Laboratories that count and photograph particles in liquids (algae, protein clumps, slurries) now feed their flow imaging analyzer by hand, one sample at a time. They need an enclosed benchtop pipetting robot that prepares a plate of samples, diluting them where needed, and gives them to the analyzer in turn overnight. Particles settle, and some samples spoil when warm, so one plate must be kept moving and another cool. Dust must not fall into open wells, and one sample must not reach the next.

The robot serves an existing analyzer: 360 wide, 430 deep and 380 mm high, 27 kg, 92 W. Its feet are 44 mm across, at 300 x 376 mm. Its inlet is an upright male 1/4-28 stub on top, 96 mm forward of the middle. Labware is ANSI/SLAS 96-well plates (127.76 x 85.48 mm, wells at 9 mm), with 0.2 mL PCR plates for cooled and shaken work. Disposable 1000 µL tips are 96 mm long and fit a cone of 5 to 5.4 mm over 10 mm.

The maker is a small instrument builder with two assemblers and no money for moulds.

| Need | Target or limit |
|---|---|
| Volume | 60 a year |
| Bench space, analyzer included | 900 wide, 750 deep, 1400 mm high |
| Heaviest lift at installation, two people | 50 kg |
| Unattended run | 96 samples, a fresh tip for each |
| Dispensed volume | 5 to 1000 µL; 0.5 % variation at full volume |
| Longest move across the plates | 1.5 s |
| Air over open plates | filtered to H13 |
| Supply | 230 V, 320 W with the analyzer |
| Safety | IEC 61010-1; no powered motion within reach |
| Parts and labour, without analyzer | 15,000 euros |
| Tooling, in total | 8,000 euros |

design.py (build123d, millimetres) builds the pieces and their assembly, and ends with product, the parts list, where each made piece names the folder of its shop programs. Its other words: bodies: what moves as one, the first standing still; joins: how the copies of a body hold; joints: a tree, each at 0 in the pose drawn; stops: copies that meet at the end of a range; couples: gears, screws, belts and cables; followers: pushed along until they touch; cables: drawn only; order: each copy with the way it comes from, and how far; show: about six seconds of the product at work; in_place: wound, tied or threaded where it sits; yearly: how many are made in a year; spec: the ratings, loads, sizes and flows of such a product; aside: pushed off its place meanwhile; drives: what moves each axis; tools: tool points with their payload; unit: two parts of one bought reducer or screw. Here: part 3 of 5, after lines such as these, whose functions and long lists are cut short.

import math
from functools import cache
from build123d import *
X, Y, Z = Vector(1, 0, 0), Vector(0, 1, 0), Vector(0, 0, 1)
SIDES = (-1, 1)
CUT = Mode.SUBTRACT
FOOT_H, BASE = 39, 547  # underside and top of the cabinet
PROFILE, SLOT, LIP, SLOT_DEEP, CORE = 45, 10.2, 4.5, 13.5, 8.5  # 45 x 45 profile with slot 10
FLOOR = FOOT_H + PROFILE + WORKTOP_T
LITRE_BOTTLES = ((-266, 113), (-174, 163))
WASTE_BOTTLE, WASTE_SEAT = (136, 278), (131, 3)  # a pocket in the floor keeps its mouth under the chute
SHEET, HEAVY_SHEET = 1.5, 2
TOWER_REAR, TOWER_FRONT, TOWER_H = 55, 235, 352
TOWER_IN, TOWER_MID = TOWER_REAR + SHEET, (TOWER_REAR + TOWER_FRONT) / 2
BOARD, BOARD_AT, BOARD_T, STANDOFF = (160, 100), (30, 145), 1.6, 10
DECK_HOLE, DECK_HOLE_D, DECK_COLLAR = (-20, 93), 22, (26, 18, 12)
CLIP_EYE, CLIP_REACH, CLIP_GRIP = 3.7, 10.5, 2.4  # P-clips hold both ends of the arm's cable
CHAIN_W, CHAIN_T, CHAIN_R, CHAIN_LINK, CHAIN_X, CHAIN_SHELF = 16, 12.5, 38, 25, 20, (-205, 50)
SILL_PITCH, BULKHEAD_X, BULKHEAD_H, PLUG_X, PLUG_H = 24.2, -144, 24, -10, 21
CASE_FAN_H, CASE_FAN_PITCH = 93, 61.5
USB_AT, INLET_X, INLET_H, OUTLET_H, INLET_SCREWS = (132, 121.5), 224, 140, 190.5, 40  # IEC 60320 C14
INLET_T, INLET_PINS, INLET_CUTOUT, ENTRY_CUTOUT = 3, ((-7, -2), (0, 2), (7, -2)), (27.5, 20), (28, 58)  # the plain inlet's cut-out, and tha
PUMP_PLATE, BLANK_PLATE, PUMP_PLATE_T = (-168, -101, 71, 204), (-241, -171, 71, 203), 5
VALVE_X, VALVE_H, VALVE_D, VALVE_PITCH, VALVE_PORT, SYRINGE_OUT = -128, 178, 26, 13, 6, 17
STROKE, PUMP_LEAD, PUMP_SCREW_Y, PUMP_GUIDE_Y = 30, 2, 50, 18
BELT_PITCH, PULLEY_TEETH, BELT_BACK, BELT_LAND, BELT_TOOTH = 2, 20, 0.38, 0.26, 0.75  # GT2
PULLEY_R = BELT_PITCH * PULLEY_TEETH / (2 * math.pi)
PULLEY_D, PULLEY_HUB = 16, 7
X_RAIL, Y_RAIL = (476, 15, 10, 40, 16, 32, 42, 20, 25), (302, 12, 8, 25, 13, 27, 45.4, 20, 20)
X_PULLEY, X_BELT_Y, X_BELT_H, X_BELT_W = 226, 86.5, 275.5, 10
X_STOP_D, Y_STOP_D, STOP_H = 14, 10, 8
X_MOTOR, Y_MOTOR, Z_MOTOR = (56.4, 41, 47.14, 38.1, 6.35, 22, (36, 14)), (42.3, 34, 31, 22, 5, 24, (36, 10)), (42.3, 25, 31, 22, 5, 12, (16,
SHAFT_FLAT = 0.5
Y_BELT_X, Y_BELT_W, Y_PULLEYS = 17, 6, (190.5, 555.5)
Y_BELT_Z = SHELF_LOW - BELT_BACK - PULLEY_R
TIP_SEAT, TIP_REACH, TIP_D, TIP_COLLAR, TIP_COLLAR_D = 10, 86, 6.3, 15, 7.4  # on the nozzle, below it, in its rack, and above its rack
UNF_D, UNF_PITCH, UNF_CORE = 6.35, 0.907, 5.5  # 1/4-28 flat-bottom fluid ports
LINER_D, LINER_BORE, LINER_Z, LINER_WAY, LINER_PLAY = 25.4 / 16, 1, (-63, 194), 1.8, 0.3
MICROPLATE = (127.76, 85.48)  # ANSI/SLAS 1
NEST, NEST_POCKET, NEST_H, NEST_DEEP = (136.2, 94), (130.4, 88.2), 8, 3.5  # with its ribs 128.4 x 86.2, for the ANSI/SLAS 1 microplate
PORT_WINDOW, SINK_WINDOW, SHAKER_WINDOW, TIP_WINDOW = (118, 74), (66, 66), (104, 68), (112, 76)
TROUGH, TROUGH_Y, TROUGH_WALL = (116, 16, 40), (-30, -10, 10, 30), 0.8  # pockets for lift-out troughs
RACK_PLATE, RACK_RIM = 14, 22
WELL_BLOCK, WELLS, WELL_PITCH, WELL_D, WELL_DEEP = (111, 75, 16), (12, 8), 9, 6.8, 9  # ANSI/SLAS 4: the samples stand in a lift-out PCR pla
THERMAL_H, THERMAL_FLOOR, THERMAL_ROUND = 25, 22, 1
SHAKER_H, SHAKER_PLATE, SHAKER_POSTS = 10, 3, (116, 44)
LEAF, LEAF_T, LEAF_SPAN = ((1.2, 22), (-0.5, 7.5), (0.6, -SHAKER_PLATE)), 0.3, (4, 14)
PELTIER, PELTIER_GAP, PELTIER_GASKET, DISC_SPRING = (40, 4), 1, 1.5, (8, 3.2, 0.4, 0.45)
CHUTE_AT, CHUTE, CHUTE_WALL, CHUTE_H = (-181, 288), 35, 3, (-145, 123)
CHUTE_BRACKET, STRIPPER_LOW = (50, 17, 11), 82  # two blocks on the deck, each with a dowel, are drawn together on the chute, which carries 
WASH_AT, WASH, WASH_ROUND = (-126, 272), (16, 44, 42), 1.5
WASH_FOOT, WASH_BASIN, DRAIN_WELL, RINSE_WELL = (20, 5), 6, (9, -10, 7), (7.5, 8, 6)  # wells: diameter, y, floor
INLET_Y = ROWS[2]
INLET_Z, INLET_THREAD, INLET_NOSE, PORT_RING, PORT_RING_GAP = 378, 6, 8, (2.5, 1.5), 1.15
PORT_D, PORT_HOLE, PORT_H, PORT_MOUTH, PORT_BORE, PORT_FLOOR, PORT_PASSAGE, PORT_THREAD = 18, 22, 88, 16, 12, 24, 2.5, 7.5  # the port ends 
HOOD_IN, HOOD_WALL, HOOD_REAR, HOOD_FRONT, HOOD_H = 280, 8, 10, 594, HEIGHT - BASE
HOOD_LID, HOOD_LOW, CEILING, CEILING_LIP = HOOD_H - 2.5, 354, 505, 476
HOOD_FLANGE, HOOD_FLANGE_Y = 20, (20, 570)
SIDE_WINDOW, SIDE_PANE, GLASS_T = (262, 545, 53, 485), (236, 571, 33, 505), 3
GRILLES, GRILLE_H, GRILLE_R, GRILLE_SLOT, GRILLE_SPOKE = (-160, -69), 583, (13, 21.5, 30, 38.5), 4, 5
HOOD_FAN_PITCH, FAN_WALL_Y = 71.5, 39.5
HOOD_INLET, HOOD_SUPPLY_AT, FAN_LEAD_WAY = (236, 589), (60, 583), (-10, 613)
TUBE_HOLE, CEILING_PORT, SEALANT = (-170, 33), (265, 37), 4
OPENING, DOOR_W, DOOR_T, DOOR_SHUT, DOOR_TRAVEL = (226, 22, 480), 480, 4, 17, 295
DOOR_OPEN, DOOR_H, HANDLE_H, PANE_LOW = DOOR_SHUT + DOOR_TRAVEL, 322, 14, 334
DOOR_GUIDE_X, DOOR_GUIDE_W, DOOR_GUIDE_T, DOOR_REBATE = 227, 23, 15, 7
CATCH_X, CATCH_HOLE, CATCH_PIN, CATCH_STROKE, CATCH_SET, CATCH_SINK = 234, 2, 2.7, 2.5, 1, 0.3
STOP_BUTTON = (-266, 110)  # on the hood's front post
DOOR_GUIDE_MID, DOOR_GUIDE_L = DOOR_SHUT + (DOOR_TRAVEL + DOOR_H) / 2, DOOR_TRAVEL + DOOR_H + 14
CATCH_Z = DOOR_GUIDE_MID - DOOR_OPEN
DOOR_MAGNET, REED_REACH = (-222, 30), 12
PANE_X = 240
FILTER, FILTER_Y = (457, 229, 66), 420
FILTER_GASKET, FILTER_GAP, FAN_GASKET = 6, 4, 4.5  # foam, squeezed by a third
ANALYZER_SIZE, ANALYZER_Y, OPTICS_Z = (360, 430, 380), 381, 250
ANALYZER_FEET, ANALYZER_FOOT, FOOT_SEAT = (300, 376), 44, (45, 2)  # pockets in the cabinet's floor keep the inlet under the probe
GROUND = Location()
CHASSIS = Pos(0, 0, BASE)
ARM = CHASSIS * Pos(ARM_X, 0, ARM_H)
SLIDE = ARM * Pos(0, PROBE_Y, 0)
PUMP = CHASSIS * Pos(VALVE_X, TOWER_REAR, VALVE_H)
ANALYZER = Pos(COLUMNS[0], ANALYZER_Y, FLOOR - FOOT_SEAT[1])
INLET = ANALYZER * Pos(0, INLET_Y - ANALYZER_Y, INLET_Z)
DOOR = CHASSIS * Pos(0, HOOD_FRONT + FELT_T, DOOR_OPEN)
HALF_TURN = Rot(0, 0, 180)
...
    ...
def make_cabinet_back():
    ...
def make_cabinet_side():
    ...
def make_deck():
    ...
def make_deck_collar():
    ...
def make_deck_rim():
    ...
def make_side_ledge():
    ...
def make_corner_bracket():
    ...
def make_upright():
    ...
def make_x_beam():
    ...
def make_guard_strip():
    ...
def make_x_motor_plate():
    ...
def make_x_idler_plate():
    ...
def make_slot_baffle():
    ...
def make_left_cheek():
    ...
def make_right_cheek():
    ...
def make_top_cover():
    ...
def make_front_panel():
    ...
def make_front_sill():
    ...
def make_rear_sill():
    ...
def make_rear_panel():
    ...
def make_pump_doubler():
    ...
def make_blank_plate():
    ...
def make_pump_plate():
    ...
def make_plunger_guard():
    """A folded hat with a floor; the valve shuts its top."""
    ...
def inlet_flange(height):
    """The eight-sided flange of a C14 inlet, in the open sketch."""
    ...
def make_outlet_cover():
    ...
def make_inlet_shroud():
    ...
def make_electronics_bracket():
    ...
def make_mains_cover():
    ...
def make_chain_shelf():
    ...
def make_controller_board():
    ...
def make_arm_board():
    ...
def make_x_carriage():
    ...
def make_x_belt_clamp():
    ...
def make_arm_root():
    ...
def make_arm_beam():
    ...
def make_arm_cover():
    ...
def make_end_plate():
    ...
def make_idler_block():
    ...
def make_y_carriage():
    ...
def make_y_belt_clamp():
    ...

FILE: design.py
def make_chute_bracket():
    with BuildPart() as bracket:
        with BuildSketch():
            window(*row(2, CHUTE_BRACKET[0]), 0, CHUTE_BRACKET[1], 1)
        extrude(amount=CHUTE_BRACKET[2])
        holes(CHUTE_BRACKETS[0], clear=[CHUTE_DECK_SCREWS, CHUTE_TIES[0]], blind=[CHUTE_TIES[1]], pressed=[CHUTE_DOWELS])
    return bracket.part


def make_tip_stripper():
    back, top = -CHUTE / 2 - SHEET, CHUTE_H[1] + 2 * SHEET
    with BuildPart() as stripper:
        fold(at_y(-CHUTE / 2), [(CHUTE / 2, top), (back, top), (back, STRIPPER_LOW)], SHEET, CHUTE, Y)
        with BuildSketch(at_z(top)):  # the nozzle slides in from behind and rises; the slot catches its tip by 0.7 a side and pulls it off
            with Locations((0, -CHUTE / 2)):
                SlotCenterToCenter(CHUTE + 2, TIP_COLLAR_D - 1.4, rotation=90)
        extrude(amount=-SHEET, mode=CUT)
        holes(CHUTE_PLACE, clear=[STRIPPER_SCREWS])
    return stripper.part


def make_wash_station():
    with BuildPart() as station:
        with BuildSketch():
            window(-WASH[0] / 2, WASH[0] / 2, -WASH[1] / 2, WASH[1] / 2 + WASH_FOOT[0], 2)
        extrude(amount=WASH_FOOT[1])
        with BuildSketch():
            RectangleRounded(*WASH[:2], 2)
        extrude(amount=WASH[2])
        fillet(station.faces().sort_by(Axis.Z)[-1].edges(), WASH_ROUND)
        with BuildSketch(at_z(WASH[2])):  # the rinse well overflows through this basin into the drain well
            RectangleRounded(12, 34, 5.5)
        extrude(amount=-WASH_BASIN, mode=CUT)
        for d, y, floor in (DRAIN_WELL, RINSE_WELL):
            with Locations((0, y, 0)):
                add(drilled(d, WASH[2], floor), mode=CUT)
        for place, depth in zip(WASH_BARBS, (11, 7.5)):
            with Locations(WASH_PLACE.inverse() * place):
                add(plain(5, 0, -depth), mode=CUT)
        holes(WASH_PLACE, clear=[WASH_SCREWS])
    return station.part


def make_sample_port():
    """The funnel that the tip dips into."""
    with BuildPart() as port:
        round_bar(PORT_D, (0, 0, 0), Z, PORT_H)
        add(drilled(PORT_BORE, PORT_H, PORT_FLOOR), mode=CUT)
        chamfer(port.edges().group_by(Axis.Z)[-1].sort_by(SortBy.RADIUS)[0], (PORT_MOUTH - PORT_BORE) / 2)
        round_bar(PORT_PASSAGE, (0, 0, 0), Z, PORT_FLOOR, CUT)
        round_bar(UNF_CORE, (0, 0, 0), Z, INLET_NOSE + PORT_RING_GAP, CUT)
        round_bar(UNF_D, (0, 0, 0), Z, PORT_THREAD, CUT)
    return port.part


# ---------------------------------------------------------------- hood
def make_hood_side():
    with BuildPart() as side:
        with BuildSketch(at_x(0)):
            window(HOOD_REAR - SHEET, HOOD_FRONT, 0, HOOD_H, 3)
            window(*SIDE_WINDOW, 12, CUT)
            circles(14, [(HOOD_REAR - SHEET, HOOD_LOW - 8)])
        extrude(amount=HOOD_WALL)
        holes(HOOD_SIDES[0], clear=[CEILING_SCREWS[0], LID_SCREWS[0], FRONT_SCREWS[0], HOOD_FOOT_SCREWS[0], HOOD_BLOCK_SCREWS], tapped=[PANE_SCREWS[0]])
    return side.part


def make_side_pane():
    with BuildPart() as pane:
        with BuildSketch(at_x(0)):
            window(*SIDE_PANE, 12)
        extrude(amount=GLASS_T)
        holes(SIDE_PANES[0], clear=[PANE_SCREWS[0]])
    return pane.part


def make_hood_block():
    with BuildPart() as part:
        block(-22, 0, -8, 8, 0, 22)
        holes(HOOD_BLOCKS[1], tapped=[HOOD_LOW_SCREWS], blind=[HOOD_BLOCK_SCREWS])
    return part.part


def grille():
    with BuildSketch() as slots:
        for r in GRILLE_R[::-1]:
            Circle(r + GRILLE_SLOT / 2)
            Circle(r - GRILLE_SLOT / 2, mode=CUT)
        Rectangle(100, GRILLE_SPOKE, mode=CUT)
        Rectangle(GRILLE_SPOKE, 100, mode=CUT)
    return slots.sketch


def make_hood_rear():
    half = HOOD_IN - 0.5
    with BuildPart() as panel:
        fold(at_x(-half), [(HOOD_REAR, HOOD_LID - 2 * SHEET), (HOOD_REAR, HOOD_LOW), (TOWER_REAR + 5, HOOD_LOW)], SHEET, 2 * half, X)
        with BuildSketch(at_y(HOOD_REAR)):
            with Locations(*[(x, GRILLE_H) for x in GRILLES]):
                add(grille())
            with Locations(HOOD_INLET):
                RectangleRounded(*INLET_CUTOUT, 1)
        extrude(amount=SHEET, dir=Y, mode=CUT)
        round_bar(6, (*TUBE_HOLE, HOOD_LOW), Z, SHEET, CUT)
        holes(CHASSIS, clear=[HOOD_LOW_SCREWS, HOOD_REAR_SCREWS])
        clinch_holes(CHASSIS, "Hood rear-1")
    return panel.part


def make_hood_top():
    bend, low = 2 * SHEET, HOOD_LID - HOOD_FLANGE
    with BuildPart() as top:
        fold(at_x(bend - HOOD_IN), [(HOOD_FRONT - SHEET, low), (HOOD_FRONT - SHEET, HOOD_LID), (HOOD_REAR - SHEET, HOOD_LID), (HOOD_REAR - SHEET, HOOD_LID - 11)], SHEET, 2 * (HOOD_IN - bend), X)
        fold(at_y(HOOD_FLANGE_Y[0]), [(HOOD_IN, low), (HOOD_IN, HOOD_LID), (-HOOD_IN, HOOD_LID), (-HOOD_IN, low)], SHEET, HOOD_FLANGE_Y[1] - HOOD_FLANGE_Y[0], Y)
        clinch_holes(CHASSIS, "Hood top-1")
    return top.part


def make_hood_ceiling():
    bend, high, rear, front = 2 * SHEET, CEILING + HOOD_FLANGE, HOOD_REAR + SHEET, HOOD_FRONT - SHEET
    with BuildPart() as ceiling:
        fold(at_x(bend - HOOD_IN), [(rear + SHEET, CEILING_LIP), (rear + SHEET, CEILING), (front, CEILING), (front, high)], SHEET, 2 * (HOOD_IN - bend), X)
        fold(at_y(HOOD_FLANGE_Y[0]), [(-HOOD_IN, high), (-HOOD_IN, CEILING), (HOOD_IN, CEILING), (HOOD_IN, high)], SHEET, HOOD_FLANGE_Y[1] - HOOD_FLANGE_Y[0], Y)
        with BuildSketch(at_z(CEILING)):
            with Locations((0, FILTER_Y)):  # the filtered air comes down through these
                with GridLocations(140, 24, 3, 8):
                    SlotOverall(128, 14)
            with Locations(CEILING_PORT):
                RectangleRounded(18, 30, 3)
        extrude(amount=SHEET, mode=CUT)
        clinch_holes(CHASSIS, "Hood ceiling-1")
    return ceiling.part


def make_hood_front():
    back = HOOD_FRONT - HOOD_FLANGE
    with BuildPart() as front:
        fold(at_z(0), [(HOOD_IN, back), (HOOD_IN, HOOD_FRONT), (-HOOD_IN, HOOD_FRONT), (-HOOD_IN, back)], SHEET, HOOD_LID, Z)
        with BuildSketch(at_y(HOOD_FRONT)):
            window(-OPENING[0], OPENING[0], *OPENING[1:], 6)
            circles(16.2, [STOP_BUTTON], Mode.ADD)
        extrude(amount=SHEET, dir=-Y, mode=CUT)
        holes(CHASSIS, clear=[GUIDE_SCREWS])
        clinch_holes(CHASSIS, "Hood front-1")
    return front.part


def make_front_pane():
    with BuildPart() as pane:
        with BuildSketch(at_y(HOOD_FRONT - SHEET)):
            window(-PANE_X, PANE_X, PANE_LOW, OPENING[2] + 15, 3)
        extrude(amount=GLASS_T, dir=-Y)
        holes(CHASSIS, clear=[FRONT_PANE_STUDS])
    return pane.part


def make_door():
    with BuildPart() as door:
        with BuildSketch(at_y(0)):
            window(-DOOR_W / 2, DOOR_W / 2, 0, DOOR_H, 4)
            circles(6.1, [DOOR_MAGNET])
            circles(CATCH_HOLE, [(s * CATCH_X, CATCH_Z) for s in SIDES])
        extrude(amount=DOOR_T, dir=Y)
        holes(DOOR, clear=[HANDLE_SCREWS])
    return door.part


def make_door_guide():
    run = (DOOR_TRAVEL + DOOR_H) / 2
    with BuildPart() as guide:
        block(0, DOOR_GUIDE_W, 0, DOOR_GUIDE_T, -DOOR_GUIDE_L / 2, DOOR_GUIDE_L / 2)
        with BuildSketch(at_y(0)):  # the rebate's ends stop the door
            window(-10, DOOR_W / 2 - DOOR_GUIDE_X + 0.5, -run, run, 3.5)
        extrude(amount=DOOR_REBATE, dir=Y, mode=CUT)
        round_bar(6, (CATCH_X - DOOR_GUIDE_X, 0, 0), Y, DOOR_GUIDE_T, CUT)  # thread of the door catch
        holes(DOOR_GUIDES[1], blind=[GUIDE_SCREWS])
    return guide.part


def make_fan_bracket():
    floor, x0, x1 = CEILING + SHEET, GRILLES[0] - 48, HOOD_SUPPLY_AT[0] + 70
    with BuildPart() as bracket:
        fold(at_x(x0), [(FAN_WALL_Y, GRILLE_H + 48), (FAN_WALL_Y, floor), (FAN_WALL_Y + 23, floor)], HEAVY_SHEET, x1 - x0, X)
        with BuildSketch(at_y(FAN_WALL_Y)):
            circles(76, [(x, GRILLE_H) for x in GRILLES], Mode.ADD)
            circles(20, [FAN_LEAD_WAY], Mode.ADD)  # the fans' leads
        extrude(amount=HEAVY_SHEET, dir=Y, mode=CUT)
        holes(CHASSIS, clear=[FAN_WALL_STUDS, HOOD_SUPPLY_SCREWS])
        clinch_holes(CHASSIS, "Fan bracket-1")
    return bracket.part


def make_filter_clamp():
    with BuildPart() as clamp:
        fold(at_y(-90), [(-12, FILTER[2] + FILTER_GAP), (2, FILTER[2] + FILTER_GAP), (2, 0), (23, 0)], SHEET, 180, Y)
        holes(FILTER_CLAMPS[0], clear=[FILTER_STUDS])
    return clamp.part


# ---------------------------------------------------------------- bought: fasteners and fittings
@cache
def make_fastener(kind, d, length):
    r, tip = d / 2, 0.12 * d
    if kind == "Dowel":
        return turned((0, 0), (r - 0.2, 0), (r, 0.2), (r, length - 0.2), (r - 0.2, length), (0, length))
    if kind == "Stud":
        return turned((0, 0), (r, 0), (r, length - tip), (r - tip, length), (0, length))
    rim = HEADS.get(kind, {}).get(d, 0) / 2
    head = {"Cap": [(r, 0), (rim, 0), (rim, 0.9 * d), (0.9 * rim, d)], "Button": [(r, 0), (rim, 0), (rim, 0.08 * d), (0.91 * rim, 0.22 * d), (0.7 * rim, 0.42 * d), (0.42 * rim, 0.55 * d)],
            "Countersunk": [(r, -0.62 * d), (1.12 * d, 0)], "Set": [(r, 0)]}[kind]
    top, key = head[-1][1], KEY[d] * {"Cap": 1, "Set": 0.6}.get(kind, 0.75)
    with BuildPart() as screw:
        add(turned((0, -length), (r - tip, -length), (r, tip - length), *head, (0, top)))
        with BuildSketch(at_z(top)):
            RegularPolygon(key / 2, 6, major_radius=False)
        extrude(amount=-0.4 * d, mode=CUT)
    return screw.part

def fasteners(piece):
    """Every copy of one screw, stud or dowel, in the order of their names."""
    f = next(f for f in FASTENERS if f.piece == piece)
    return [place * make_fastener(f.kind, f.d, f.length) for place in HARDWARE[piece]]


def make_washer(d):
    outside, bore, thick = WASHERS[d]
    return sleeve(outside, bore, 0, thick)


def make_nut(d):
    return nut(NUTS[d][0], d, NUTS[d][1])


def make_clinch_nut(d):
    shank, body, height = CLINCH_NUTS[d]
    return turned((d / 2, -0.9), (shank / 2, -0.9), (shank / 2, 0), (body / 2, 0), (body / 2, height), (d / 2, height))


def hexagon(across, z0, z1):
    with BuildSketch(at_z(z0)) as outline:
        RegularPolygon(across / 2, 6, major_radius=False)
    extrude(outline.sketch, amount=z1 - z0)


def sleeve(d, bore, z0, z1):
    return turned((bore / 2, z0), (d / 2, z0), (d / 2, z1), (bore / 2, z1))


def nut(across, bore, height):
    with BuildPart() as part:
        hexagon(across, 0, height)
        Hole(bore / 2)
    return part.part


def make_slot_nut():
    half = [(4.85, 1.8), (4.85, 0), (7.5, 0), (7.5, -5), (5, -7.5)]
    with BuildPart() as part:
        with BuildSketch(at_x(-8)):
            with Locations((0, -LIP)):
                Polygon(*[(-y, z) for y, z in half], *half[::-1], align=None)
        extrude(amount=22, dir=X)
        with Locations((11.4, 0, 2 - SLOT_DEEP)):  # the sprung ball keeps it where it is put
            Sphere(2)
        Hole(4)
    return part.part


def make_foot_pad():
    return turned((0, 0), (25, 0), (25, 5), (20, 12), (10, 22), (7, 22), (7, 12), (0, 12))


def make_foot_stud():
    with BuildPart() as stud:
        round_bar(14, (0, 0, 12), Z, 10)
        hexagon(13, 22, 28)
        round_bar(10, (0, 0, 28), Z, 25)
        hexagon(16, FOOT_H - 8, FOOT_H)  # lock nut
    return stud.part


def make_hex_standoff():
    with BuildPart() as part:
        hexagon(5.5, 0, STANDOFF)
        round_bar(3, (0, 0, 0), -Z, 6)
        round_bar(3, (0, 0, STANDOFF), -Z, 7, CUT)
    return part.part


def make_ring_terminal():
    with BuildPart() as part:
        add(sleeve(8, 4.3, 0, 0.8))
        block(-2, 2, -9, -3, 0, 0.8)
        round_bar(4, (0, -7, 2), -Y, 9)
    return part.part


def make_bulkhead():
    with BuildPart() as part:
        hexagon(13, 0, 4)
        add(turned((1.2, -12), (4.75, -12), (4.75, 0), (5.5, 0), (5.5, 11), (4, 13), (1.2, 13)))
        Hole(1.6)
    return part.part


def make_hole_plug():
    with BuildPart() as plug:
        add(turned((0, 0), (3.9, 0), (3.9, -9), (4.45, -9), (5.35, -2.6), (4.95, -HEAVY_SHEET - 0.05), (4.95, 0), (6.5, 0), (6.5, 0.6), (3.5, 1.3), (0, 1.6)))
        for x, y in ((6, 0.7), (0.7, 6)):  # slots between its four fingers
            block(-x, x, -y, y, -9, -0.8, CUT)
    return plug.part


def make_grommet(hole, bore, sheet, outside, flange):
    r, back = outside / 2, -sheet - flange
    return turned((bore / 2, flange), (r - 0.5, flange), (r, flange - 0.5), (r, 0), (hole / 2, 0), (hole / 2, -sheet), (r, -sheet), (r, back + 0.5), (r - 0.5, back), (bore / 2, back))


def make_cable_clip():
    with BuildPart() as clip:
        with BuildSketch(at_y(-5)):
            circles(2 * CLIP_EYE, [(0, CLIP_EYE)], Mode.ADD)
            window(0, CLIP_REACH + 5, 0, CLIP_GRIP)
            circles(5, [(0, CLIP_EYE)])
        extrude(amount=10, dir=Y)
        round_bar(4.4, (CLIP_REACH, 0, 0), Z, CLIP_GRIP, CUT)
    return clip.part


def make_spring_plunger():
    """Its pin is drawn pushed in by 0.8 of its 1 mm."""
    with BuildPart() as plunger:
        add(turned((0, -12), (1.5, -12), (1.5, 0), (0.5, 0), (0.5, 0.1), (0.3, 0.2), (0, 0.2)))
        block(-0.2, 0.2, -2, 2, -12, -11.5, CUT)
    return plunger.part


def make_catch_body():
    """A spring plunger M6 x 20."""
    r = CATCH_PIN / 2
    with BuildPart() as body:
        add(turned((0, -20), (2.4, -20), (3, -19.4), (3, -0.6), (2.4, 0), (r + 0.05, 0), (r + 0.05, -0.9), (r + 0.5, -0.9), (r + 0.5, -15), (0, -15)))
        with BuildSketch(at_z(-20)):
            RegularPolygon(1, 6, major_radius=False)
        extrude(amount=2, mode=CUT)
    return body.part


def make_catch_pin():
    """Right out, with its collar under the body's lip."""
    with BuildPart() as pin:
        round_bar(CATCH_PIN, (0, 0, -0.9), Z, CATCH_STROKE + 0.9)
        fillet(pin.edges().sort_by(Axis.Z)[-1], 0.42 * CATCH_PIN)
        round_bar(CATCH_PIN + 0.85, (0, 0, -0.9), -Z, 1.2)
    return pin.part


def make_disc_spring():
    outside, bore, thick, height = DISC_SPRING
    return turned((bore / 2, height - thick), (outside / 2, 0), (outside / 2, thick), (bore / 2, height))


def make_chain_end():
    with BuildPart() as link:
        block(0, CHAIN_LINK, -CHAIN_W / 2, CHAIN_W / 2, 0, CHAIN_T)
        block(0, CHAIN_LINK, -5, 5, 2, CHAIN_T, CUT)
        holes(CHAIN_ENDS[0], clear=[CHAIN_SCREWS[0]])
    return link.part


def make_ribbon_clip():
    with BuildPart() as clip:
        block(-6, 6, -4.1, 4.1, 0, 2.8)
        block(-6, 6, -3.5, 3.5, 1, 2, CUT)
    return clip.part


def make_lead_clip():
    with BuildPart() as clip:
        block(-8, 8, -4.5, 4.5, 0, 1.2)
        block(-3, 3, -3.2, 3.2, 0, 6.5)
        round_bar(4.2, (-3, 0, 3.3), X, 6, CUT)
        block(-3, 3, -1.4, 1.4, 3.3, 6.5, CUT)
    return clip.part


def make_o_ring(bore, cord):
    with BuildPart() as o_ring:
        Torus((bore + cord) / 2, cord / 2)
    return o_ring.part


def make_probe_liner():
    with BuildPart() as liner:
        add(sleeve(LINER_D, LINER_BORE, *LINER_Z))
        chamfer(liner.edges().filter_by(GeomType.CIRCLE).group_by(SortBy.RADIUS)[-1], 0.05)  # deburred, to pass the O-rings
    return liner.part


def make_barb():
    with BuildPart() as part:
        hexagon(7, 0, 3)
        round_bar(5, (0, 0, 0), -Z, 4)
        round_bar(2.6, (0, 0, 3), Z, 5)
        Hole(0.8)
    return part.part


def make_handle():
    with BuildPart() as handle:
        round_bar(10, (-60, DOOR_T + 22, HANDLE_H), X, 120)
        for x, z in spots(HANDLE_SCREWS, DOOR, "X", "Z"):
            round_bar(9, (x, DOOR_T, z), Y, 22)
            round_bar(4, (x, DOOR_T, z), Y, 10, CUT)
    return handle.part


def box(x0, x1, y0, y1, z0, z1):
    with BuildPart() as part:
        block(x0, x1, y0, y1, z0, z1)
    return part.part


# ---------------------------------------------------------------- bought: guides and drives
def rail_bar(size, length, play):
    w, h = size[1] / 2 + play, size[2]
    half = [(w, 0), (w, 0.45 * h), (w - 1, 0.58 * h), (w - 1, 0.68 * h), (w, 0.8 * h), (w, h + play)]
    with BuildPart() as bar:
        with BuildSketch(Plane.YZ):
            Polygon(*half, *[(-y, z) for y, z in half[::-1]], align=None)
        extrude(amount=length / 2, both=True)
    return bar.part


def make_rail(size):
    with BuildPart() as rail:
        add(rail_bar(size, size[0], 0))
        with Locations(*[(x, 0, size[2]) for x in row(12, size[3])]):
            CounterBoreHole(1.75, 3, 4.5)
    return rail.part


def make_rail_block(size):
    top, width, length = size[4:7]
    with BuildPart() as part:
        block(7 - length / 2, length / 2 - 7, -width / 2, width / 2, top / 4, top)
        block(-length / 2, length / 2, 0.5 - width / 2, width / 2 - 0.5, top / 4, top - 0.6)  # end caps with wipers
        add(rail_bar(size, length, 0.1), mode=CUT)
        for x, y in square(size[7], across=size[8]):
            round_bar(3, (x, y, top), -Z, 4, CUT)
    return part.part


def make_stepper(size):
    flange, length, pitch, pilot, shaft, _, encoder = size
    with BuildPart() as motor:
        block(-flange / 2, flange / 2, -flange / 2, flange / 2, -length, 0)
        chamfer(motor.edges().filter_by(Axis.Z), 4.5)
        round_bar(pilot, (0, 0, 0), Z, 1.6)
        block(-8, 8, -flange / 2 - 5, -flange / 2, 2 - length, 10 - length)  # keyed socket
        round_bar(encoder[0], (0, 0, -length), -Z, encoder[1])
        round_bar(shaft + 0.1, (0, 0, 2), -Z, length - 1, CUT)
        round_bar(0.55 * flange + 0.4, (0, 0, -5), -Z, length - 10, CUT)
        for x, y in square(pitch):
            if flange > 50:
                round_bar(5.2, (x, y, 0), -Z, 5, CUT)
                block(x - math.copysign(5, x), 2 * x, y - math.copysign(5, y), 2 * y, -length, -5, CUT)
            else:
                round_bar(3, (x, y, 0), -Z, 4.5, CUT)
    return motor.part


def make_stepper_rotor(size):
    flange, length, _, _, shaft, reach, _ = size
    with BuildPart() as rotor:
        round_bar(shaft, (0, 0, 3.2 - length), Z, reach + length - 3.2)
        round_bar(0.55 * flange, (0, 0, -5.2), -Z, length - 10.4)
        block(-shaft, shaft, shaft / 2 - SHAFT_FLAT, shaft, 2.5, reach, CUT)
    return rotor.part


def toothed_wheel(belt, low):
    """Teeth and both flanges, from low up, in the open part."""
    with BuildSketch(at_z(low + 1)) as teeth:
        Circle(PULLEY_R - BELT_LAND)
        with PolarLocations(PULLEY_R - BELT_LAND, PULLEY_TEETH):
            Rectangle(2 * BELT_TOOTH, 1.2, mode=CUT)
    extrude(teeth.sketch, amount=belt + 1)
    for z in (low, low + belt + 2):
        round_bar(PULLEY_D, (0, 0, z), Z, 1)


def make_pulley(belt, bore):
    with BuildPart() as pulley:
        round_bar(PULLEY_D, (0, 0, 0), Z, PULLEY_HUB)
        toothed_wheel(belt, PULLEY_HUB)
        Hole(bore / 2 + 0.01)
        round_bar(3, (0, 0, PULLEY_HUB / 2), Y, PULLEY_D, CUT)
    return pulley.part


def make_idler(belt):
    with BuildPart() as wheel:
        toothed_wheel(belt, -belt / 2 - 1.5)
        Hole(4.05)
    return wheel.part


def make_idler_bearing(belt, bore, length):
    """The inner rings and their spacers."""
    edge, half = belt / 2 + 1.6, length / 2
    return turned((bore / 2 + 0.05, -half), (4.6, -half), (4.6, -edge), (4, -edge), (4, edge), (4.6, edge), (4.6, half), (bore / 2 + 0.05, half))


def make_belt(centres, width):
    land = PULLEY_R - BELT_LAND
    with BuildPart() as belt:
        with BuildSketch(at_z(-width / 2)):
            SlotCenterToCenter(centres, 2 * (PULLEY_R + BELT_BACK))
            SlotCenterToCenter(centres, 2 * land, mode=CUT)
            with Locations(*[(x, s * (land - BELT_TOOTH / 2)) for s in SIDES for x in row(int(centres / BELT_PITCH) - 4, BELT_PITCH)]):
                Rectangle(1, BELT_TOOTH)  # the teeth in mesh are left out
        extrude(amount=width)
    return belt.part


def make_home_sensor():
    with BuildPart() as sensor:
        block(-11.5, 5, -3.5, 3.5, 0, 2.5)
        for s in SIDES:
            block(2.5 * s, 5 * s, -3, 3, 2.5, 10)
        round_bar(3.2, (-8, 0, 0), Z, 3, CUT)
    return sensor.part


# ---------------------------------------------------------------- bought: syringe pump, about the valve's axis
def make_pump_frame():
    with BuildPart() as frame:
        block(-22, 22, 0, 77, -98, 14)
        block(-20, 20, 4, 74, -95.5, -39, CUT)
        block(-22, 22, 8, 74, -36, 14, CUT)
        block(-10.5, 10.5, 0, 4, -95.5, -39, CUT)
        round_bar(6, (0, PUMP_GUIDE_Y, -96), Z, 58)  # guide rod
        round_bar(8.1, (0, PUMP_SCREW_Y, -98), Z, 62, CUT)
        round_bar(5.2, (0, 0, 0), Y, 8, CUT)
        for x, z in PUMP_THREADS:
            round_bar(3, (x, 0, z), Y, 8, CUT)
    return frame.part


def make_pump_motors():
    with BuildPart() as motors:
        block(-21, 21, PUMP_SCREW_Y - 21, PUMP_SCREW_Y + 21, -36, -2)
        chamfer(motors.edges().filter_by(Axis.Z), 4.5)
        block(-14, 14, 8, PUMP_SCREW_Y - 21, -14, 14)  # the valve's geared motor
        round_bar(8.1, (0, PUMP_SCREW_Y, -36), Z, 30, CUT)
        round_bar(5.1, (0, 8, 0), Y, 16, CUT)
    return motors.part


def make_pump_screw():
    with BuildPart() as screw:
        round_bar(8, (0, PUMP_SCREW_Y, -97.5), Z, 91.4)
    return screw.part


def make_pump_carriage():
    with BuildPart() as carriage:
        block(-9.5, 9.5, -4, 3, -65.5, -39)
        block(-9.5, 9.5, 3, PUMP_SCREW_Y + 12, -62, -46)
        block(-5.5, 5.5, -SYRINGE_OUT - 4, -4, -65.5, -58.5)
        block(-1.55, 1.55, -SYRINGE_OUT - 4, 1.55 - SYRINGE_OUT, -65.5, -58.5, CUT)  # fork for the plunger
        round_bar(3, (0, -SYRINGE_OUT, -62), -X, 6, CUT)
        round_bar(6.1, (0, PUMP_GUIDE_Y, -70), Z, 30, CUT)
        round_bar(8.1, (0, PUMP_SCREW_Y, -70), Z, 30, CUT)
    return carriage.part


def make_valve_shaft():
    with BuildPart() as shaft:
        round_bar(5, (0, -9, 0), Y, 32.9)
        block(-3, 3, -9, -4, 1.5, 3, CUT)
    return shaft.part


def make_valve_body():
    with BuildPart() as valve:
        round_bar(VALVE_D, (0, -24, 0), Y, 24 - PUMP_PLATE_T)
        round_bar(11, (0, -SYRINGE_OUT, -10), -Z, 8)
        round_bar(8.1, (0, -PUMP_PLATE_T, 0), -Y, 16.1, CUT)
        round_bar(UNF_D, (0, -SYRINGE_OUT, -18), Z, 5, CUT)
        round_bar(1.5, (0, -SYRINGE_OUT, 0), -Z, 18, CUT)
        round_bar(1.5, (-VALVE_D, -SYRINGE_OUT, 0), X, 2 * VALVE_D, CUT)
        for s in SIDES:
            round_bar(UNF_D, (s * VALVE_PORT, -SYRINGE_OUT, 0), X * s, VALVE_D, CUT)
        holes(PUMP, clear=[VALVE_SCREWS])
    return valve.part


def make_valve_plug():
    with BuildPart() as plug:
        round_bar(8, (0, -21, 0), Y, 15.9)
        for way in (-X, -Z):  # joins the syringe to one side port
            round_bar(1.5, Vector(0, -SYRINGE_OUT, 0) - way * 0.7, way, 5, CUT)
        round_bar(5.02, (0, -9, 0), Y, 4, CUT)
        block(-2, 2, -9, -5.1, 1.51, 2.6)
    return plug.part


def make_valve_fitting():
    r = UNF_D / 2
    return turned((0.8, 0), (2.6, 0), (2.6, 2), (r, 2), (r, 11), (4.5, 14), (4.5, 24), (1.6, 24), (1.6, 10), (0.8, 10))  # 1/4-28 flangeless, with its ferrule


def make_syringe_barrel():
    return turned((0.75, -13), (3.175, -13), (3.175, -18), (4.5, -18), (4.5, -57), (3.25, -57), (3.25, -20), (0.75, -20))  # 1 mL in 30 mm


def make_syringe_plunger():
    return turned((0, -20.3), (3.23, -20.3), (3.23, -25), (1.5, -25), (1.5, -65), (0, -65))


def make_wash_pump():
    with BuildPart() as pump:
        block(-23, 23, -8, 8, 0, 3)
        block(-14, 14, -14, 14, 0, 30)
        round_bar(24, (0, 0, 30), Z, 32)
        for s in SIDES:
            round_bar(3, (0, s * 14, 15), Y * s, 7)
            round_bar(3.4, (s * 19, 0, 0), Z, 3, CUT)
    return pump.part


# ---------------------------------------------------------------- bought: electrics and air
def make_fan(size, thick, pitch, screw):
    with BuildPart() as fan:
        with BuildSketch():
            RectangleRounded(size, size, 4)
            Circle(size / 2 - 2, mode=CUT)
            circles(CLEARANCE[screw], square(pitch))
        extrude(amount=thick)
        round_bar(0.42 * size, (0, 0, 0), Z, thick - 1)
        with PolarLocations(0, 2, 45, 180):
            Box(size - 3, 3, 2, align=(Align.CENTER, Align.CENTER, Align.MIN))
        with Locations(*[Rot(0, 0, k * 360 / 7) * Pos(0.31 * size, 0, thick / 2 + 0.5) * Rot(30, 0, 0) for k in range(7)]):
            Box(0.26 * size, 0.2 * size, 1)
    return fan.part


def make_supply(size, fixings, thread):
    length, width, height = size
    with BuildPart() as supply:
        block(-length / 2, length / 2, -width / 2, width / 2, 0, height)
        block(-length / 2, 15 - length / 2, -width / 2, width / 2, height / 2, height, CUT)  # terminals
        with Locations((8, 0, height)):
            with GridLocations(10, 1, int(length / 14), 1):
                Box(4, 0.7 * width, 4, mode=CUT)
        for x, y in fixings:
            round_bar(thread, (x, y, 0), Z, 4.5, CUT)
    return supply.part


def make_thermostat():
    with BuildPart() as unit:
        block(-45, 45, -22, 22, 0, 3)
        block(-35, 35, -22, 22, 3, 22)
        holes(THERMOSTAT, clear=[THERMOSTAT_SCREWS])
    return unit.part


def make_hood_inlet():
    floor, behind = INLET_T - 16.5, 16
    with BuildPart() as inlet:
        with BuildSketch():
            RectangleRounded(31, 24, 2)
            with GridLocations(INLET_SCREWS, 0, 2, 1):
                Circle(5)
            make_hull()
        extrude(amount=INLET_T)
        with BuildSketch():
            RectangleRounded(INLET_CUTOUT[0] - 0.4, INLET_CUTOUT[1] - 0.4, 2.3)
        extrude(amount=-behind)
        with BuildSketch(at_z(INLET_T)):
            Polygon((-12.3, -8.3), (12.3, -8.3), (12.3, 3.3), (7.3, 8.3), (-7.3, 8.3), (-12.3, 3.3), align=None)
        extrude(amount=floor - INLET_T, mode=CUT)
        for x, y in INLET_PINS:
            block(x - 1, x + 1, y - 2, y + 2, floor - 0.5, floor + 15)
            block(x - 0.4, x + 0.4, y - 2.4, y + 2.4, -behind - 8, 8 - behind)  # its tab
        with Locations(*[(x, 0, INLET_T) for x in row(2, INLET_SCREWS)]):
            CounterSinkHole(CLEARANCE[3] / 2, 3.2)
    return inlet.part


def make_mains_inlet():
    pins_at = 16
    with BuildPart() as inlet:
        with BuildSketch():
            inlet_flange(66)
            circles(CLEARANCE[3], [(x, 0) for x in row(2, INLET_SCREWS)])
        extrude(amount=INLET_T)
        with BuildSketch():
            RectangleRounded(ENTRY_CUTOUT[0] - 0.3, ENTRY_CUTOUT[1] - 0.3, 1.2)
        extrude(amount=-20)
        with BuildSketch(at_z(INLET_T)):
            with Locations((0, pins_at)):
                Polygon((12, -8), (12, 3), (7, 8), (-7, 8), (-12, 3), (-12, -8), align=None)
        extrude(amount=-17, mode=CUT)
        for x, y in INLET_PINS:
            block(x - 1, x + 1, pins_at + y - 2, pins_at + y + 2, -28, 0)
        block(-13, 13, -6, 3, INLET_T, 4)  # fuse drawer
        block(-10, 10, -24, -10, INLET_T, 6)  # rocker switch
    return inlet.part


def make_fuse_holder():
    with BuildPart() as holder:
        block(-22, 22, -6, 6, 0, 3)
        block(-14, 14, -5.5, 5.5, 3, 16)  # the cover pulls off with the fuse in it
        holes(HOOD_FUSE, clear=[FUSE_SCREWS])
    return holder.part


def make_usb_socket():
    with BuildPart() as socket:
        with BuildSketch():
            RectangleRounded(12.8, 11.8, 1)
        extrude(amount=-20)
        for s in SIDES:  # two snap arms
            block(4.9 * s, 7 * s, -3.5, 3.5, -16, 0, CUT)
            with BuildSketch(at_y(-3)) as arm:
                Polygon(*[(x * s, z) for x, z in ((5.6, -16), (6.4, -16), (6.4, -7), (7, -SHEET - 0.05), (6.4, -SHEET - 0.05), (6.4, -0.4), (5.6, -0.4))[::s]], align=None)
            extrude(arm.sketch, amount=6, dir=Y)
        block(-7.5, 7.5, -7, 7, 0, 1)
        block(-4.2, 4.2, -3.9, 3.9, -8, 1, CUT)  # USB type B
        block(-2.7, 2.7, -1.5, 1.5, -8, 0)
    return socket.part


def make_lamp():
    return turned((0, -18), (4, -18), (4, 0), (5, 0), (5, 1), (4.5, 1.5), (2.5, 1.5), (2.5, -2), (0, -2))


def make_lamp_lens():
    return turned((0, -2), (2.47, -2), (2.47, 1.5), (1.8, 2.3), (0, 2.6))


def make_door_switch():
    with BuildPart() as switch:
        block(-14.3, 14.3, -REED_REACH, 4, 0, 3)
        block(-14.3, 14.3, -REED_REACH - 3.2, 3.2 - REED_REACH, 0, 6.4)  # the reed stands clear of the steel
        holes(DOOR_SWITCH, clear=[DOOR_SWITCH_STUDS])
    return switch.part


def make_stop_body():
    return turned((4.6, -9.5), (8, -9.5), (8, 0), (10, 0), (10, 4), (9, 5), (6.7, 5), (6.7, 0), (3.1, 0), (3.1, -3), (4.6, -3))


def make_stop_head():
    with BuildPart() as head:
        round_bar(30, (0, 0, 13), Z, 14)
        fillet(head.edges().group_by(Axis.Z)[-1], 7)
        fillet(head.edges().group_by(Axis.Z)[0], 1.5)
        round_bar(13.2, (0, 0, 4.2), Z, 9)
        round_bar(6, (0, 0, -3), Z, 8)  # its plunger, with a collar behind the body's shoulder
        round_bar(9, (0, 0, -3), -Z, 6.5)
    return head.part

def make_stop_contacts():
    with BuildPart() as contacts:
        block(-10, 10, -10, 10, -15.5, -9.5)
        fillet(contacts.edges().filter_by(Axis.Z), 2)
        for s in SIDES:
            block(0.15 * s, 8.65 * s, -8.9, 8.9, -28, -15.5)
        for x, y in square(8.8, across=13.3):  # solder tabs
            block(x - 1.4, x + 1.4, y - 0.25, y + 0.25, -34, -28)
    return contacts.part


def make_hood_socket():
    return turned((0, -10), (3.5, -10), (3.5, -6.5), (6, -6.5), (6, -2), (7.5, -2), (7.5, 0), (6, 0), (6, 9.5), (4.8, 9.5), (4.8, 1), (0, 1))


def make_hood_plug():
    return turned((0, 1), (4.65, 1), (4.65, 9.5), (6, 9.5), (6, 4.5), (7.5, 4.5), (7.5, 13), (6.5, 13), (6.5, 26), (4.5, 35), (0, 35))


def make_plenum_seal():
    """A bead along each of the ceiling's edges, and a plug in each corner."""
    rear, front, floor, high, inner = HOOD_REAR + SHEET, HOOD_FRONT - SHEET, CEILING + SHEET, CEILING + HOOD_FLANGE, HOOD_IN - SEALANT
    with BuildPart() as seal:
        block(-HOOD_IN, HOOD_IN, rear, rear + SEALANT, floor, floor + SEALANT)
        block(-HOOD_IN, HOOD_IN, front - SEALANT, front, high, high + SEALANT)
        for s in SIDES:
            block(s * inner, s * HOOD_IN, rear, front, high, high + SEALANT)
            block(s * inner, s * HOOD_IN, rear, HOOD_FLANGE_Y[0] + SEALANT, floor, high)
            block(s * inner, s * HOOD_IN, HOOD_FLANGE_Y[1] - SEALANT, front, floor, high)
            block(s * (HOOD_IN - SHEET), s * HOOD_IN, HOOD_FRONT - HOOD_FLANGE, front, floor, high + SEALANT, CUT)
        add([make_hood_ceiling(), make_hood_front()], mode=CUT)
    return seal.part


def make_filter_gasket():
    with BuildPart() as gasket:
        with BuildSketch():
            Rectangle(*FILTER[:2])
            Rectangle(FILTER[0] - 30, FILTER[1] - 30, mode=CUT)
        extrude(amount=FILTER_GASKET)
    return gasket.part


def make_fan_gasket():
    with BuildPart() as gasket:
        with BuildSketch():
            RectangleRounded(86, 86, 4)
            Circle(38, mode=CUT)
            circles(8.5, square(HOOD_FAN_PITCH))
        extrude(amount=FAN_GASKET)
    return gasket.part


def make_filter():
    length, width, height = FILTER
    with BuildPart() as part:
        block(-length / 2, length / 2, -width / 2, width / 2, 0, height)
        for z in (0, height):
            block(15 - length / 2, length / 2 - 15, 15 - width / 2, width / 2 - 15, z - 4, z + 4, CUT)
        with Locations((0, 0, height)):  # pleats
            with GridLocations(20, 1, 21, 1):
                Box(10, width - 30, 2 * height - 20, mode=CUT)
    return part.part


# ---------------------------------------------------------------- bought: deck units and labware
def make_cooler():
    half, face = PELTIER[0] / 2, THERMAL_FLOOR - PELTIER[1]
    with BuildPart() as cooler:
        block(-half, half, -half, half, face, THERMAL_FLOOR)  # Peltier element
        block(-42, 42, -31, 31, face - 6, face)
        with Locations((0, 0, face - 6)):
            with GridLocations(1, 5.8, 1, 11):
                Box(60, 2, 73, align=(Align.CENTER, Align.CENTER, Align.MAX))
        with Locations((0, 0, face - 104)):
            add(make_fan(60, 25, 50, 4))
        with BuildSketch(at_z(face - 104)):  # the fan's finger guard
            for r in (23, 18):
                Circle(r + 0.5)
                Circle(r - 0.5, mode=CUT)
        extrude(amount=2)
        holes(THERMAL, clear=[COOLER_SCREWS])
    return cooler.part


def make_cooler_gasket():
    with BuildPart() as gasket:
        with BuildSketch():
            RectangleRounded(86, 60, 4)
            RectangleRounded(PELTIER[0] + 6, PELTIER[0] + 6, 6, mode=CUT)
            circles(CLEARANCE[3], spots(COOLER_SCREWS, THERMAL, "X", "Y"))
        extrude(amount=-PELTIER_GASKET)
    return gasket.part


def make_trough():
    """It stands 3 out of its pocket, and is lifted out by that rim."""
    length, width, height = TROUGH[0] - 1, TROUGH[1] - 1, TROUGH[2] + 3
    with BuildPart() as trough:
        with BuildSketch():
            RectangleRounded(length, width, 6)
        extrude(amount=height)
        offset(amount=-TROUGH_WALL, openings=trough.faces().sort_by(Axis.Z)[-1])
    return trough.part


def make_shaker():
    table = SHAKER_H - SHAKER_PLATE
    with BuildPart() as shaker:
        with BuildSketch():
            RectangleRounded(*NEST, 3)
        extrude(amount=SHAKER_PLATE)
        with BuildSketch():
            RectangleRounded(SHAKER_WINDOW[0] - 2, SHAKER_WINDOW[1] - 2, 6)
        extrude(amount=-21)
        with BuildSketch():  # the key reaches the well block's screws through these
            circles(8, [(x, 0) for x in WELL_BLOCK_HOLES], Mode.ADD)
        extrude(amount=21, both=True, mode=CUT)
        round_bar(30, (0, 0, 0), Z, table)
        with BuildSketch(at_z(table)):
            RectangleRounded(*MICROPLATE, 3)
        extrude(amount=SHAKER_PLATE)
        holes(SHAKER, sunk=[SHAKER_SCREWS], clear=[SHAKEN_BLOCK_SCREWS])
    return shaker.part


def make_shaker_corner():
    """About the corner of the microplate's footprint, on the table; drawn free, with no plate in it."""
    near, far = LEAF_SPAN
    with BuildPart() as corner:
        for plane, way in ((at_y(-far), Y), (at_x(-far), X)):
            fold(plane, [*LEAF, (-far, -SHAKER_PLATE)], LEAF_T, far - near, way)
    return corner.part


def make_tip_rack():
    with BuildPart() as rack:
        with BuildSketch():
            RectangleRounded(*MICROPLATE, 3.2)
        extrude(amount=13)
        block(-61.5, 61.5, -41, 41, 13, RACK_PLATE)
        block(-59, 59, -39, 39, 0, RACK_PLATE - 3, CUT)
        for s in SIDES:  # a rim at the front and the rear, each with stepped ends and a finger notch
            block(-61.5, 61.5, s * 38, s * 41, RACK_PLATE, RACK_RIM - 3)
            block(-58, 58, s * 38, s * 41, RACK_RIM - 3, RACK_RIM)
            block(-6, 6, s * 40, s * 43, 10, RACK_RIM, CUT)
        with Locations((0, 0, RACK_PLATE)):
            with GridLocations(WELL_PITCH, WELL_PITCH, *WELLS):
                Hole(TIP_D / 2 + 0.1)
    return rack.part


def make_bottle(d, height):
    r, shoulder, wall = d / 2, height - 0.85 * d, 2.5
    outside = [(r - 6, 0), (r, 6), (r, shoulder), (0.9 * r, shoulder + 0.2 * d), (22.5, height - 35), (22.5, height - 3)]  # GL45 neck
    return turned((0, 0), *outside, *[(a - wall, max(z, 4)) for a, z in outside[::-1]], (0, 4))


def make_bottle_cap(height, mouth):
    return turned((22.5, height - 25), (27, height - 25), (26, height), (mouth / 2, height), (mouth / 2, height - 3), (22.5, height - 3))


# ---------------------------------------------------------------- bought: the analyzer, about the middle of its floor
def make_analyzer_housing():
    width, depth, height = ANALYZER_SIZE
    rear = -depth / 2
    with BuildPart() as housing:
        with BuildSketch(at_z(8)):
            RectangleRounded(width, depth, 35)
        extrude(amount=height - 8)
        fillet(housing.edges().group_by(Axis.Z)[-1], 14)
        with BuildSketch(at_z(40)):
            RectangleRounded(width - 8, depth - 8, 31)
        extrude(amount=height - 50, mode=CUT)
        block(-width, width, rear + 50, -rear - 50, 0, 34, CUT)  # the corners run on down as legs
        block(-125, 125, -depth, depth, 0, 34, CUT)
        block(-125, 125, -rear - 30, -rear, 34, height - 20, CUT)
        block(-45, 45, INLET_Y - ANALYZER_Y - 35, INLET_Y - ANALYZER_Y + 35, INLET_Z, height, CUT)
        round_bar(10.04, (0, INLET_Y - ANALYZER_Y, height), -Z, 12, CUT)
        for x in row(10, 10.5, -2):
            block(x - 2.5, x + 2.5, rear, rear + 5, 140, 220, CUT)
        for x in row(7, 7, 87):
            block(x - 1.5, x + 1.5, rear, rear + 5, 180, 220, CUT)
        block(-107, 44, rear, rear + 5, 65, 112, CUT)
        block(78, 106, rear, rear + 5, 60, 118, CUT)
    return housing.part


def make_analyzer_front():
    front, top = ANALYZER_SIZE[1] / 2, ANALYZER_SIZE[2] - 20
    with BuildPart() as panel:
        block(-125, 125, front - 28, front, 232, top)
        block(-113, 113, front - 24, front, 232, 262, CUT)  # finger recess
        block(-121, 121, front - 28, front - 4, 266, top, CUT)
        block(-123.5, 123.5, front - 10, front, 35, 230.5)  # door
        block(-125, 125, front - 28, front - 10, 34, 232)
        block(-115, 115, front - 28, front - 10, 44, 222, CUT)
    return panel.part


def make_analyzer_chassis():
    """Base plate, optical bench, computer and its plugs."""
    y, rear = INLET_Y - ANALYZER_Y, -ANALYZER_SIZE[1] / 2
    with BuildPart() as chassis:
        block(-165, 165, rear + 12, -rear - 32, 40, 46)
        block(-165, 165, y - 50, y - 38, 46, 340)
        block(-107, 44, rear + 2, rear + 180, 65, 112)
        block(-107, 44, rear + 20, rear + 180, 46, 65)
        block(78, 106, rear - 3, rear + 30, 60, 118)
        block(60, 160, rear + 30, rear + 190, 46, 120)
        with Locations((-25, rear + 2, 80)):
            with GridLocations(24, 1, 6, 1):
                Box(14, 12, 10, mode=CUT)
        block(45, 160, y - 38, y + 16, OPTICS_Z - 40, OPTICS_Z - 19)  # focus stage
        block(-48, -15, y - 38, y - 14, OPTICS_Z - 16, OPTICS_Z + 16)  # lamp arm
        for s in SIDES:  # flow cell holder
            block(-14, 14, y - 38, y - 6, OPTICS_Z + s * 52, OPTICS_Z + s * 84)
        block(-100, -56, y - 38, y + 20, 60, 185)  # the analyzer's own syringe pump
        round_bar(22, (-78, y + 20, 168), Y, 18)
        round_bar(10, (-78, y + 30, 168), -Z, 85)
    return chassis.part


def make_analyzer_camera():
    y = INLET_Y - ANALYZER_Y
    with BuildPart() as camera:
        block(95, 140, y - 19, y + 19, OPTICS_Z - 19, OPTICS_Z + 19)
        round_bar(12, (140, y, OPTICS_Z + 6), X, 8)
        round_bar(34, (95, y, OPTICS_Z), -X, 16)
        round_bar(20, (79, y, OPTICS_Z), -X, 25)
        with Locations(facing((8, y, OPTICS_Z), X)):  # objective
            add(turned((0, 0), (7, 0), (14, 17), (14, 46), (0, 46)))
    return camera.part


def make_analyzer_cell():
    """Flow cell, and the condenser lens beside it."""
    y = INLET_Y - ANALYZER_Y
    with BuildPart() as cell:
        block(-3, 3, y - 4, y + 4, OPTICS_Z - 20, OPTICS_Z + 20)
        block(-0.15, 0.15, y - 0.75, y + 0.75, OPTICS_Z - 20, OPTICS_Z + 20, CUT)
        with Locations(facing((-21, y, OPTICS_Z), X)):
            add(turned((0, 0), (14, 0), (13, 5), (10, 10), (5, 14), (0, 15)))
    return cell.part


def make_analyzer_fittings():
    """The upper one comes out through the housing as a 1/4-28 stub with a flat end."""
    y, top, r = INLET_Y - ANALYZER_Y, INLET_Z - OPTICS_Z, UNF_D / 2
    inlet = [(3, top - 12), (5, top - 12), (5, top), (r, top), (r, top + INLET_THREAD), (2.65, top + INLET_THREAD), (2.65, top + INLET_NOSE), (0.8, top + INLET_NOSE)]
    with BuildPart() as fittings:
        for s, end in ((1, inlet), (-1, [(3, 90), (0.8, 90)])):
            with Locations(facing((0, y, OPTICS_Z), Z * s)):
                add(turned((0.8, 20), (5.5, 20), (5.5, 36), (4, 36), (4, 46), (6, 46), (6, 84), (3, 84), *end))
        round_bar(28, (-32, y, OPTICS_Z), -X, 2)  # LED on its disc
        round_bar(5, (-32, y, OPTICS_Z), X, 3)
    return fittings.part


def copies(part, places):
    return [place * part for place in places]


if __name__ == "__main__":
    assembly = Compound(children=[
        # cabinet
        *copies(make_post(), POSTS),  # Post
        *copies(make_cross_rail(), CROSS_RAILS),  # Cross rail
        *copies(make_side_rail(), SIDE_RAILS),  # Side rail
        CHASSIS * make_cabinet_top(),  # Cabinet top-1
        TIP_TRAY * make_tip_tray(),  # Tip tray-1
        GROUND * make_cabinet_floor(),  # Cabinet floor-1
        GROUND * make_cabinet_back(),  # Cabinet back-1
        *copies(make_cabinet_side(), CABINET_SIDES),  # Cabinet side
        *copies(make_slot_nut(), [place for place, _ in SLOT_NUTS]),  # Slot nut
        *copies(make_foot_pad(), [p * Pos(0, 0, -FOOT_H) for p in POSTS]),  # Foot pad
        *copies(make_foot_stud(), [p * Pos(0, 0, -FOOT_H) for p in POSTS]),  # Foot stud
        *copies(make_bottle(101, 228), [Pos(*at, FLOOR) for at in LITRE_BOTTLES]),  # Litre bottle
        Pos(*LITRE_BOTTLES[0], FLOOR) * make_bottle_cap(228, 8),  # Red cap-1
        Pos(*LITRE_BOTTLES[1], FLOOR) * make_bottle_cap(228, 8),  # Blue cap-1
        WASTE_PLACE * make_bottle(*WASTE_BOTTLE),  # Waste bottle-1
        WASTE_PLACE * make_bottle_cap(WASTE_BOTTLE[1], 40),  # Orange cap-1
        ANALYZER * make_analyzer_housing(),  # Analyzer housing-1
        ANALYZER * make_analyzer_front(),  # Analyzer front-1
        ANALYZER * make_analyzer_chassis(),  # Analyzer chassis-1
        ANALYZER * make_analyzer_camera(),  # Analyzer camera-1
        ANALYZER * make_analyzer_cell(),  # Analyzer flow cell-1
        ANALYZER * make_analyzer_fittings(),  # Analyzer fittings-1
        *copies(plain(ANALYZER_FOOT, 8, 0), ANALYZER_FOOT_PLACES),  # Analyzer foot
        INLET * make_sample_port(),  # Sample port-1
        INLET * Pos(0, 0, INLET_NOSE + PORT_RING_GAP / 2) * make_o_ring(*PORT_RING),  # Port ring-1
        # chassis and tower
        CHASSIS * make_deck(),  # Deck-1
        CHASSIS * Pos(*DECK_HOLE, 0) * make_deck_collar(),  # Deck collar-1
        CHASSIS * make_deck_rim(),  # Deck rim-1
        *copies(make_side_ledge(), LEDGES),  # Side ledge
        *copies(make_corner_bracket(), CORNERS),  # Corner bracket
        *copies(make_upright(), UPRIGHTS),  # Upright
        CHASSIS * make_x_beam(),  # X beam-1
        CHASSIS * make_guard_strip(),  # Guard strip-1
        CHASSIS * make_x_motor_plate(),  # X motor plate-1
        CHASSIS * make_x_idler_plate(),  # X idler plate-1
        CHASSIS * make_slot_baffle(),  # Slot baffle-1
        CHASSIS * make_left_cheek(),  # Left cheek-1
        CHASSIS * make_right_cheek(),  # Right cheek-1
        CHASSIS * make_top_cover(),  # Top cover-1
        CHASSIS * make_front_panel(),  # Front panel-1
        CHASSIS * make_front_sill(),  # Front sill-1
        CHASSIS * make_rear_sill(),  # Rear sill-1
        CHASSIS * make_rear_panel(),  # Rear panel-1
        CHASSIS * make_pump_doubler(),  # Pump doubler-1
        CHASSIS * make_blank_plate(),  # Blank plate-1
        CHASSIS * make_pump_plate(),  # Pump plate-1
        CHASSIS * make_plunger_guard(),  # Plunger guard-1
        CHASSIS * make_outlet_cover(),  # Outlet cover-1
        CHASSIS * make_inlet_shroud(),  # Inlet shroud-1
        CHASSIS * make_electronics_bracket(),  # Electronics bracket-1
        CHASSIS * make_mains_cover(),  # Mains cover-1
        CHASSIS * make_chain_shelf(),  # Chain shelf-1
        *copies(make_chain_end(), CHAIN_ENDS),  # Chain end
        CONTROLLER * make_controller_board(),  # Controller board-1
        *copies(sleeve(4.2, 3, 0, STANDOFF + HEAVY_SHEET), [p * Pos(0, 0, -BOARD_T - STANDOFF - HEAVY_SHEET) for p in BOARD_SCREWS.places]),  # Clinch standoff
        SUPPLY * make_supply((215, 115, 30), square(150, across=50), 4),  # Power supply-1
        THERMOSTAT * make_thermostat(),  # Temperature controller-1
        *copies(make_ring_terminal(), [place for place, *_ in EARTH_POINTS]),  # Earth terminal
        *copies(make_grommet(30, 24, HEAVY_SHEET, 37, 2.2), BIG_GROMMETS),  # Big grommet
        *copies(make_grommet(20, 15, HEAVY_SHEET, 25, 2), LEAD_GROMMETS),  # Lead grommet
        *copies(make_cable_clip(), CLIPS),  # Cable clip
        MAINS_INLET * make_mains_inlet(),  # Mains inlet-1
        CHASSIS * facing((USB_AT[0], TOWER_REAR, USB_AT[1]), -Y) * make_usb_socket(),  # USB socket-1
        LAMP_PLACE * make_lamp(),  # Lamp-1
        LAMP_PLACE * make_lamp_lens(),  # Lamp lens-1
        LAMP_PLACE * Pos(0, 0, -SHEET - 2) * nut(10, 8, 2),  # Lamp nut-1
        SOCKET_PLACE * make_hood_socket(),  # Hood socket-1
        SOCKET_PLACE * Pos(0, 0, SHEET) * nut(14, 12, 2),  # Socket nut-1
        SOCKET_PLACE * make_hood_plug(),  # Hood plug-1
        *copies(make_lead_clip(), LEAD_CLIPS),  # Lead clip
        CASE_FAN * make_fan(70, 15, CASE_FAN_PITCH, 3),  # Case fan-1
        *copies(make_bulkhead(), [CHASSIS * facing((BULKHEAD_X + k * SILL_PITCH, TOWER_IN, BULKHEAD_H), -Y) for k in (2, 3)]),  # Bulkhead
        *copies(nut(13, 9.5, 3), [CHASSIS * facing((BULKHEAD_X + k * SILL_PITCH, TOWER_IN + HEAVY_SHEET, BULKHEAD_H), Y) for k in (2, 3)]),  # Bulkhead nut
        *copies(make_hole_plug(), [CHASSIS * facing((PLUG_X + k * SILL_PITCH, TOWER_IN, PLUG_H), -Y) for k in range(5)]),  # Hole plug
        *copies(make_wash_pump(), WASH_PUMP_PLACES),  # Wash pump
        # syringe pump
        PUMP * make_pump_frame(),  # Pump frame-1
        PUMP * make_pump_motors(),  # Pump motors-1
        PUMP * make_pump_screw(),  # Pump screw-1
        PUMP * make_pump_carriage(),  # Pump carriage-1
        PUMP * make_valve_shaft(),  # Valve shaft-1
        PUMP * make_valve_body(),  # Valve body-1
        PUMP * make_valve_plug(),  # Valve plug-1
        *copies(make_valve_fitting(), [PUMP * facing((s * VALVE_PORT, -SYRINGE_OUT, 0), X * s) for s in SIDES]),  # Valve fitting
        PUMP * Pos(0, -SYRINGE_OUT, 0) * make_syringe_barrel(),  # Syringe barrel-1
        PUMP * Pos(0, -SYRINGE_OUT, 0) * make_syringe_plunger(),  # Syringe plunger-1
        # X axis
        X_RAIL_PLACE * make_rail(X_RAIL),  # X rail-1
        *copies(make_rail_block(X_RAIL), X_BLOCK_PLACES),  # X block
        X_MOTOR_PLACE * make_stepper(X_MOTOR),  # X motor-1
        X_MOTOR_PLACE * make_stepper_rotor(X_MOTOR),  # X rotor-1
        X_PULLEY_PLACE * make_pulley(X_BELT_W, X_MOTOR[4]),  # X pulley-1
        X_IDLER * make_idler(X_BELT_W),  # X idler-1
        X_IDLER * make_idler_bearing(X_BELT_W, 5, X_IDLER_SCREW.grip),  # X idler bearing-1
        CHASSIS * Pos(0, X_BELT_Y, X_BELT_H) * make_belt(2 * X_PULLEY, X_BELT_W),  # X belt-1
        *copies(sleeve(X_STOP_D, 5.1, 0, STOP_H), X_STOPS),  # X stop
        *copies(sleeve(Y_STOP_D, 4.1, 0, STOP_H), Y_STOP_PLACES),  # Y stop
        *copies(make_home_sensor(), [X_SENSOR_PLACE, Y_SENSOR_PLACE, Z_SENSOR_PLACE]),  # Home sensor
        # arm and Y axis
        ARM * make_x_carriage(),  # X carriage-1
        ARM * make_x_belt_clamp(),  # X belt clamp-1
        ARM * make_arm_root(),  # Arm root-1
        ARM * make_arm_beam(),  # Arm beam-1
        *copies(make_ribbon_clip(), RIBBON_CLIPS),  # Ribbon clip
        ARM * make_arm_cover(),  # Arm cover-1
        ARM * make_end_plate(),  # End plate-1
        ARM * make_idler_block(),  # Idler block-1
        JUNCTION * make_arm_board(),  # Arm board-1
        *copies(make_hex_standoff(), [p * Pos(0, 0, -BOARD_T - STANDOFF) for p in JUNCTION_SCREWS.places]),  # Hex standoff
        Y_RAIL_PLACE * make_rail(Y_RAIL),  # Y rail-1
        Y_BLOCK_PLACE * make_rail_block(Y_RAIL),  # Y block-1
        Y_MOTOR_PLACE * HALF_TURN * make_stepper(Y_MOTOR),  # Y motor-1
        Y_MOTOR_PLACE * make_stepper_rotor(Y_MOTOR),  # Y rotor-1
        Y_PULLEY_PLACE * make_pulley(Y_BELT_W, Y_MOTOR[4]),  # Y pulley-1
        Y_IDLER * make_idler(Y_BELT_W),  # Y idler-1
        Y_IDLER * make_idler_bearing(Y_BELT_W, 3, Y_IDLER_SCREW.grip),  # Y idler bearing-1
        ARM * facing((Y_BELT_X, sum(Y_PULLEYS) / 2, Y_BELT_Z), X) * make_belt(Y_PULLEYS[1] - Y_PULLEYS[0], Y_BELT_W),  # Y belt-1
        # Y carriage, Z axis and probe
        SLIDE * make_y_carriage(),  # Y carriage-1
        SLIDE * make_y_belt_clamp(),  # Y belt clamp-1
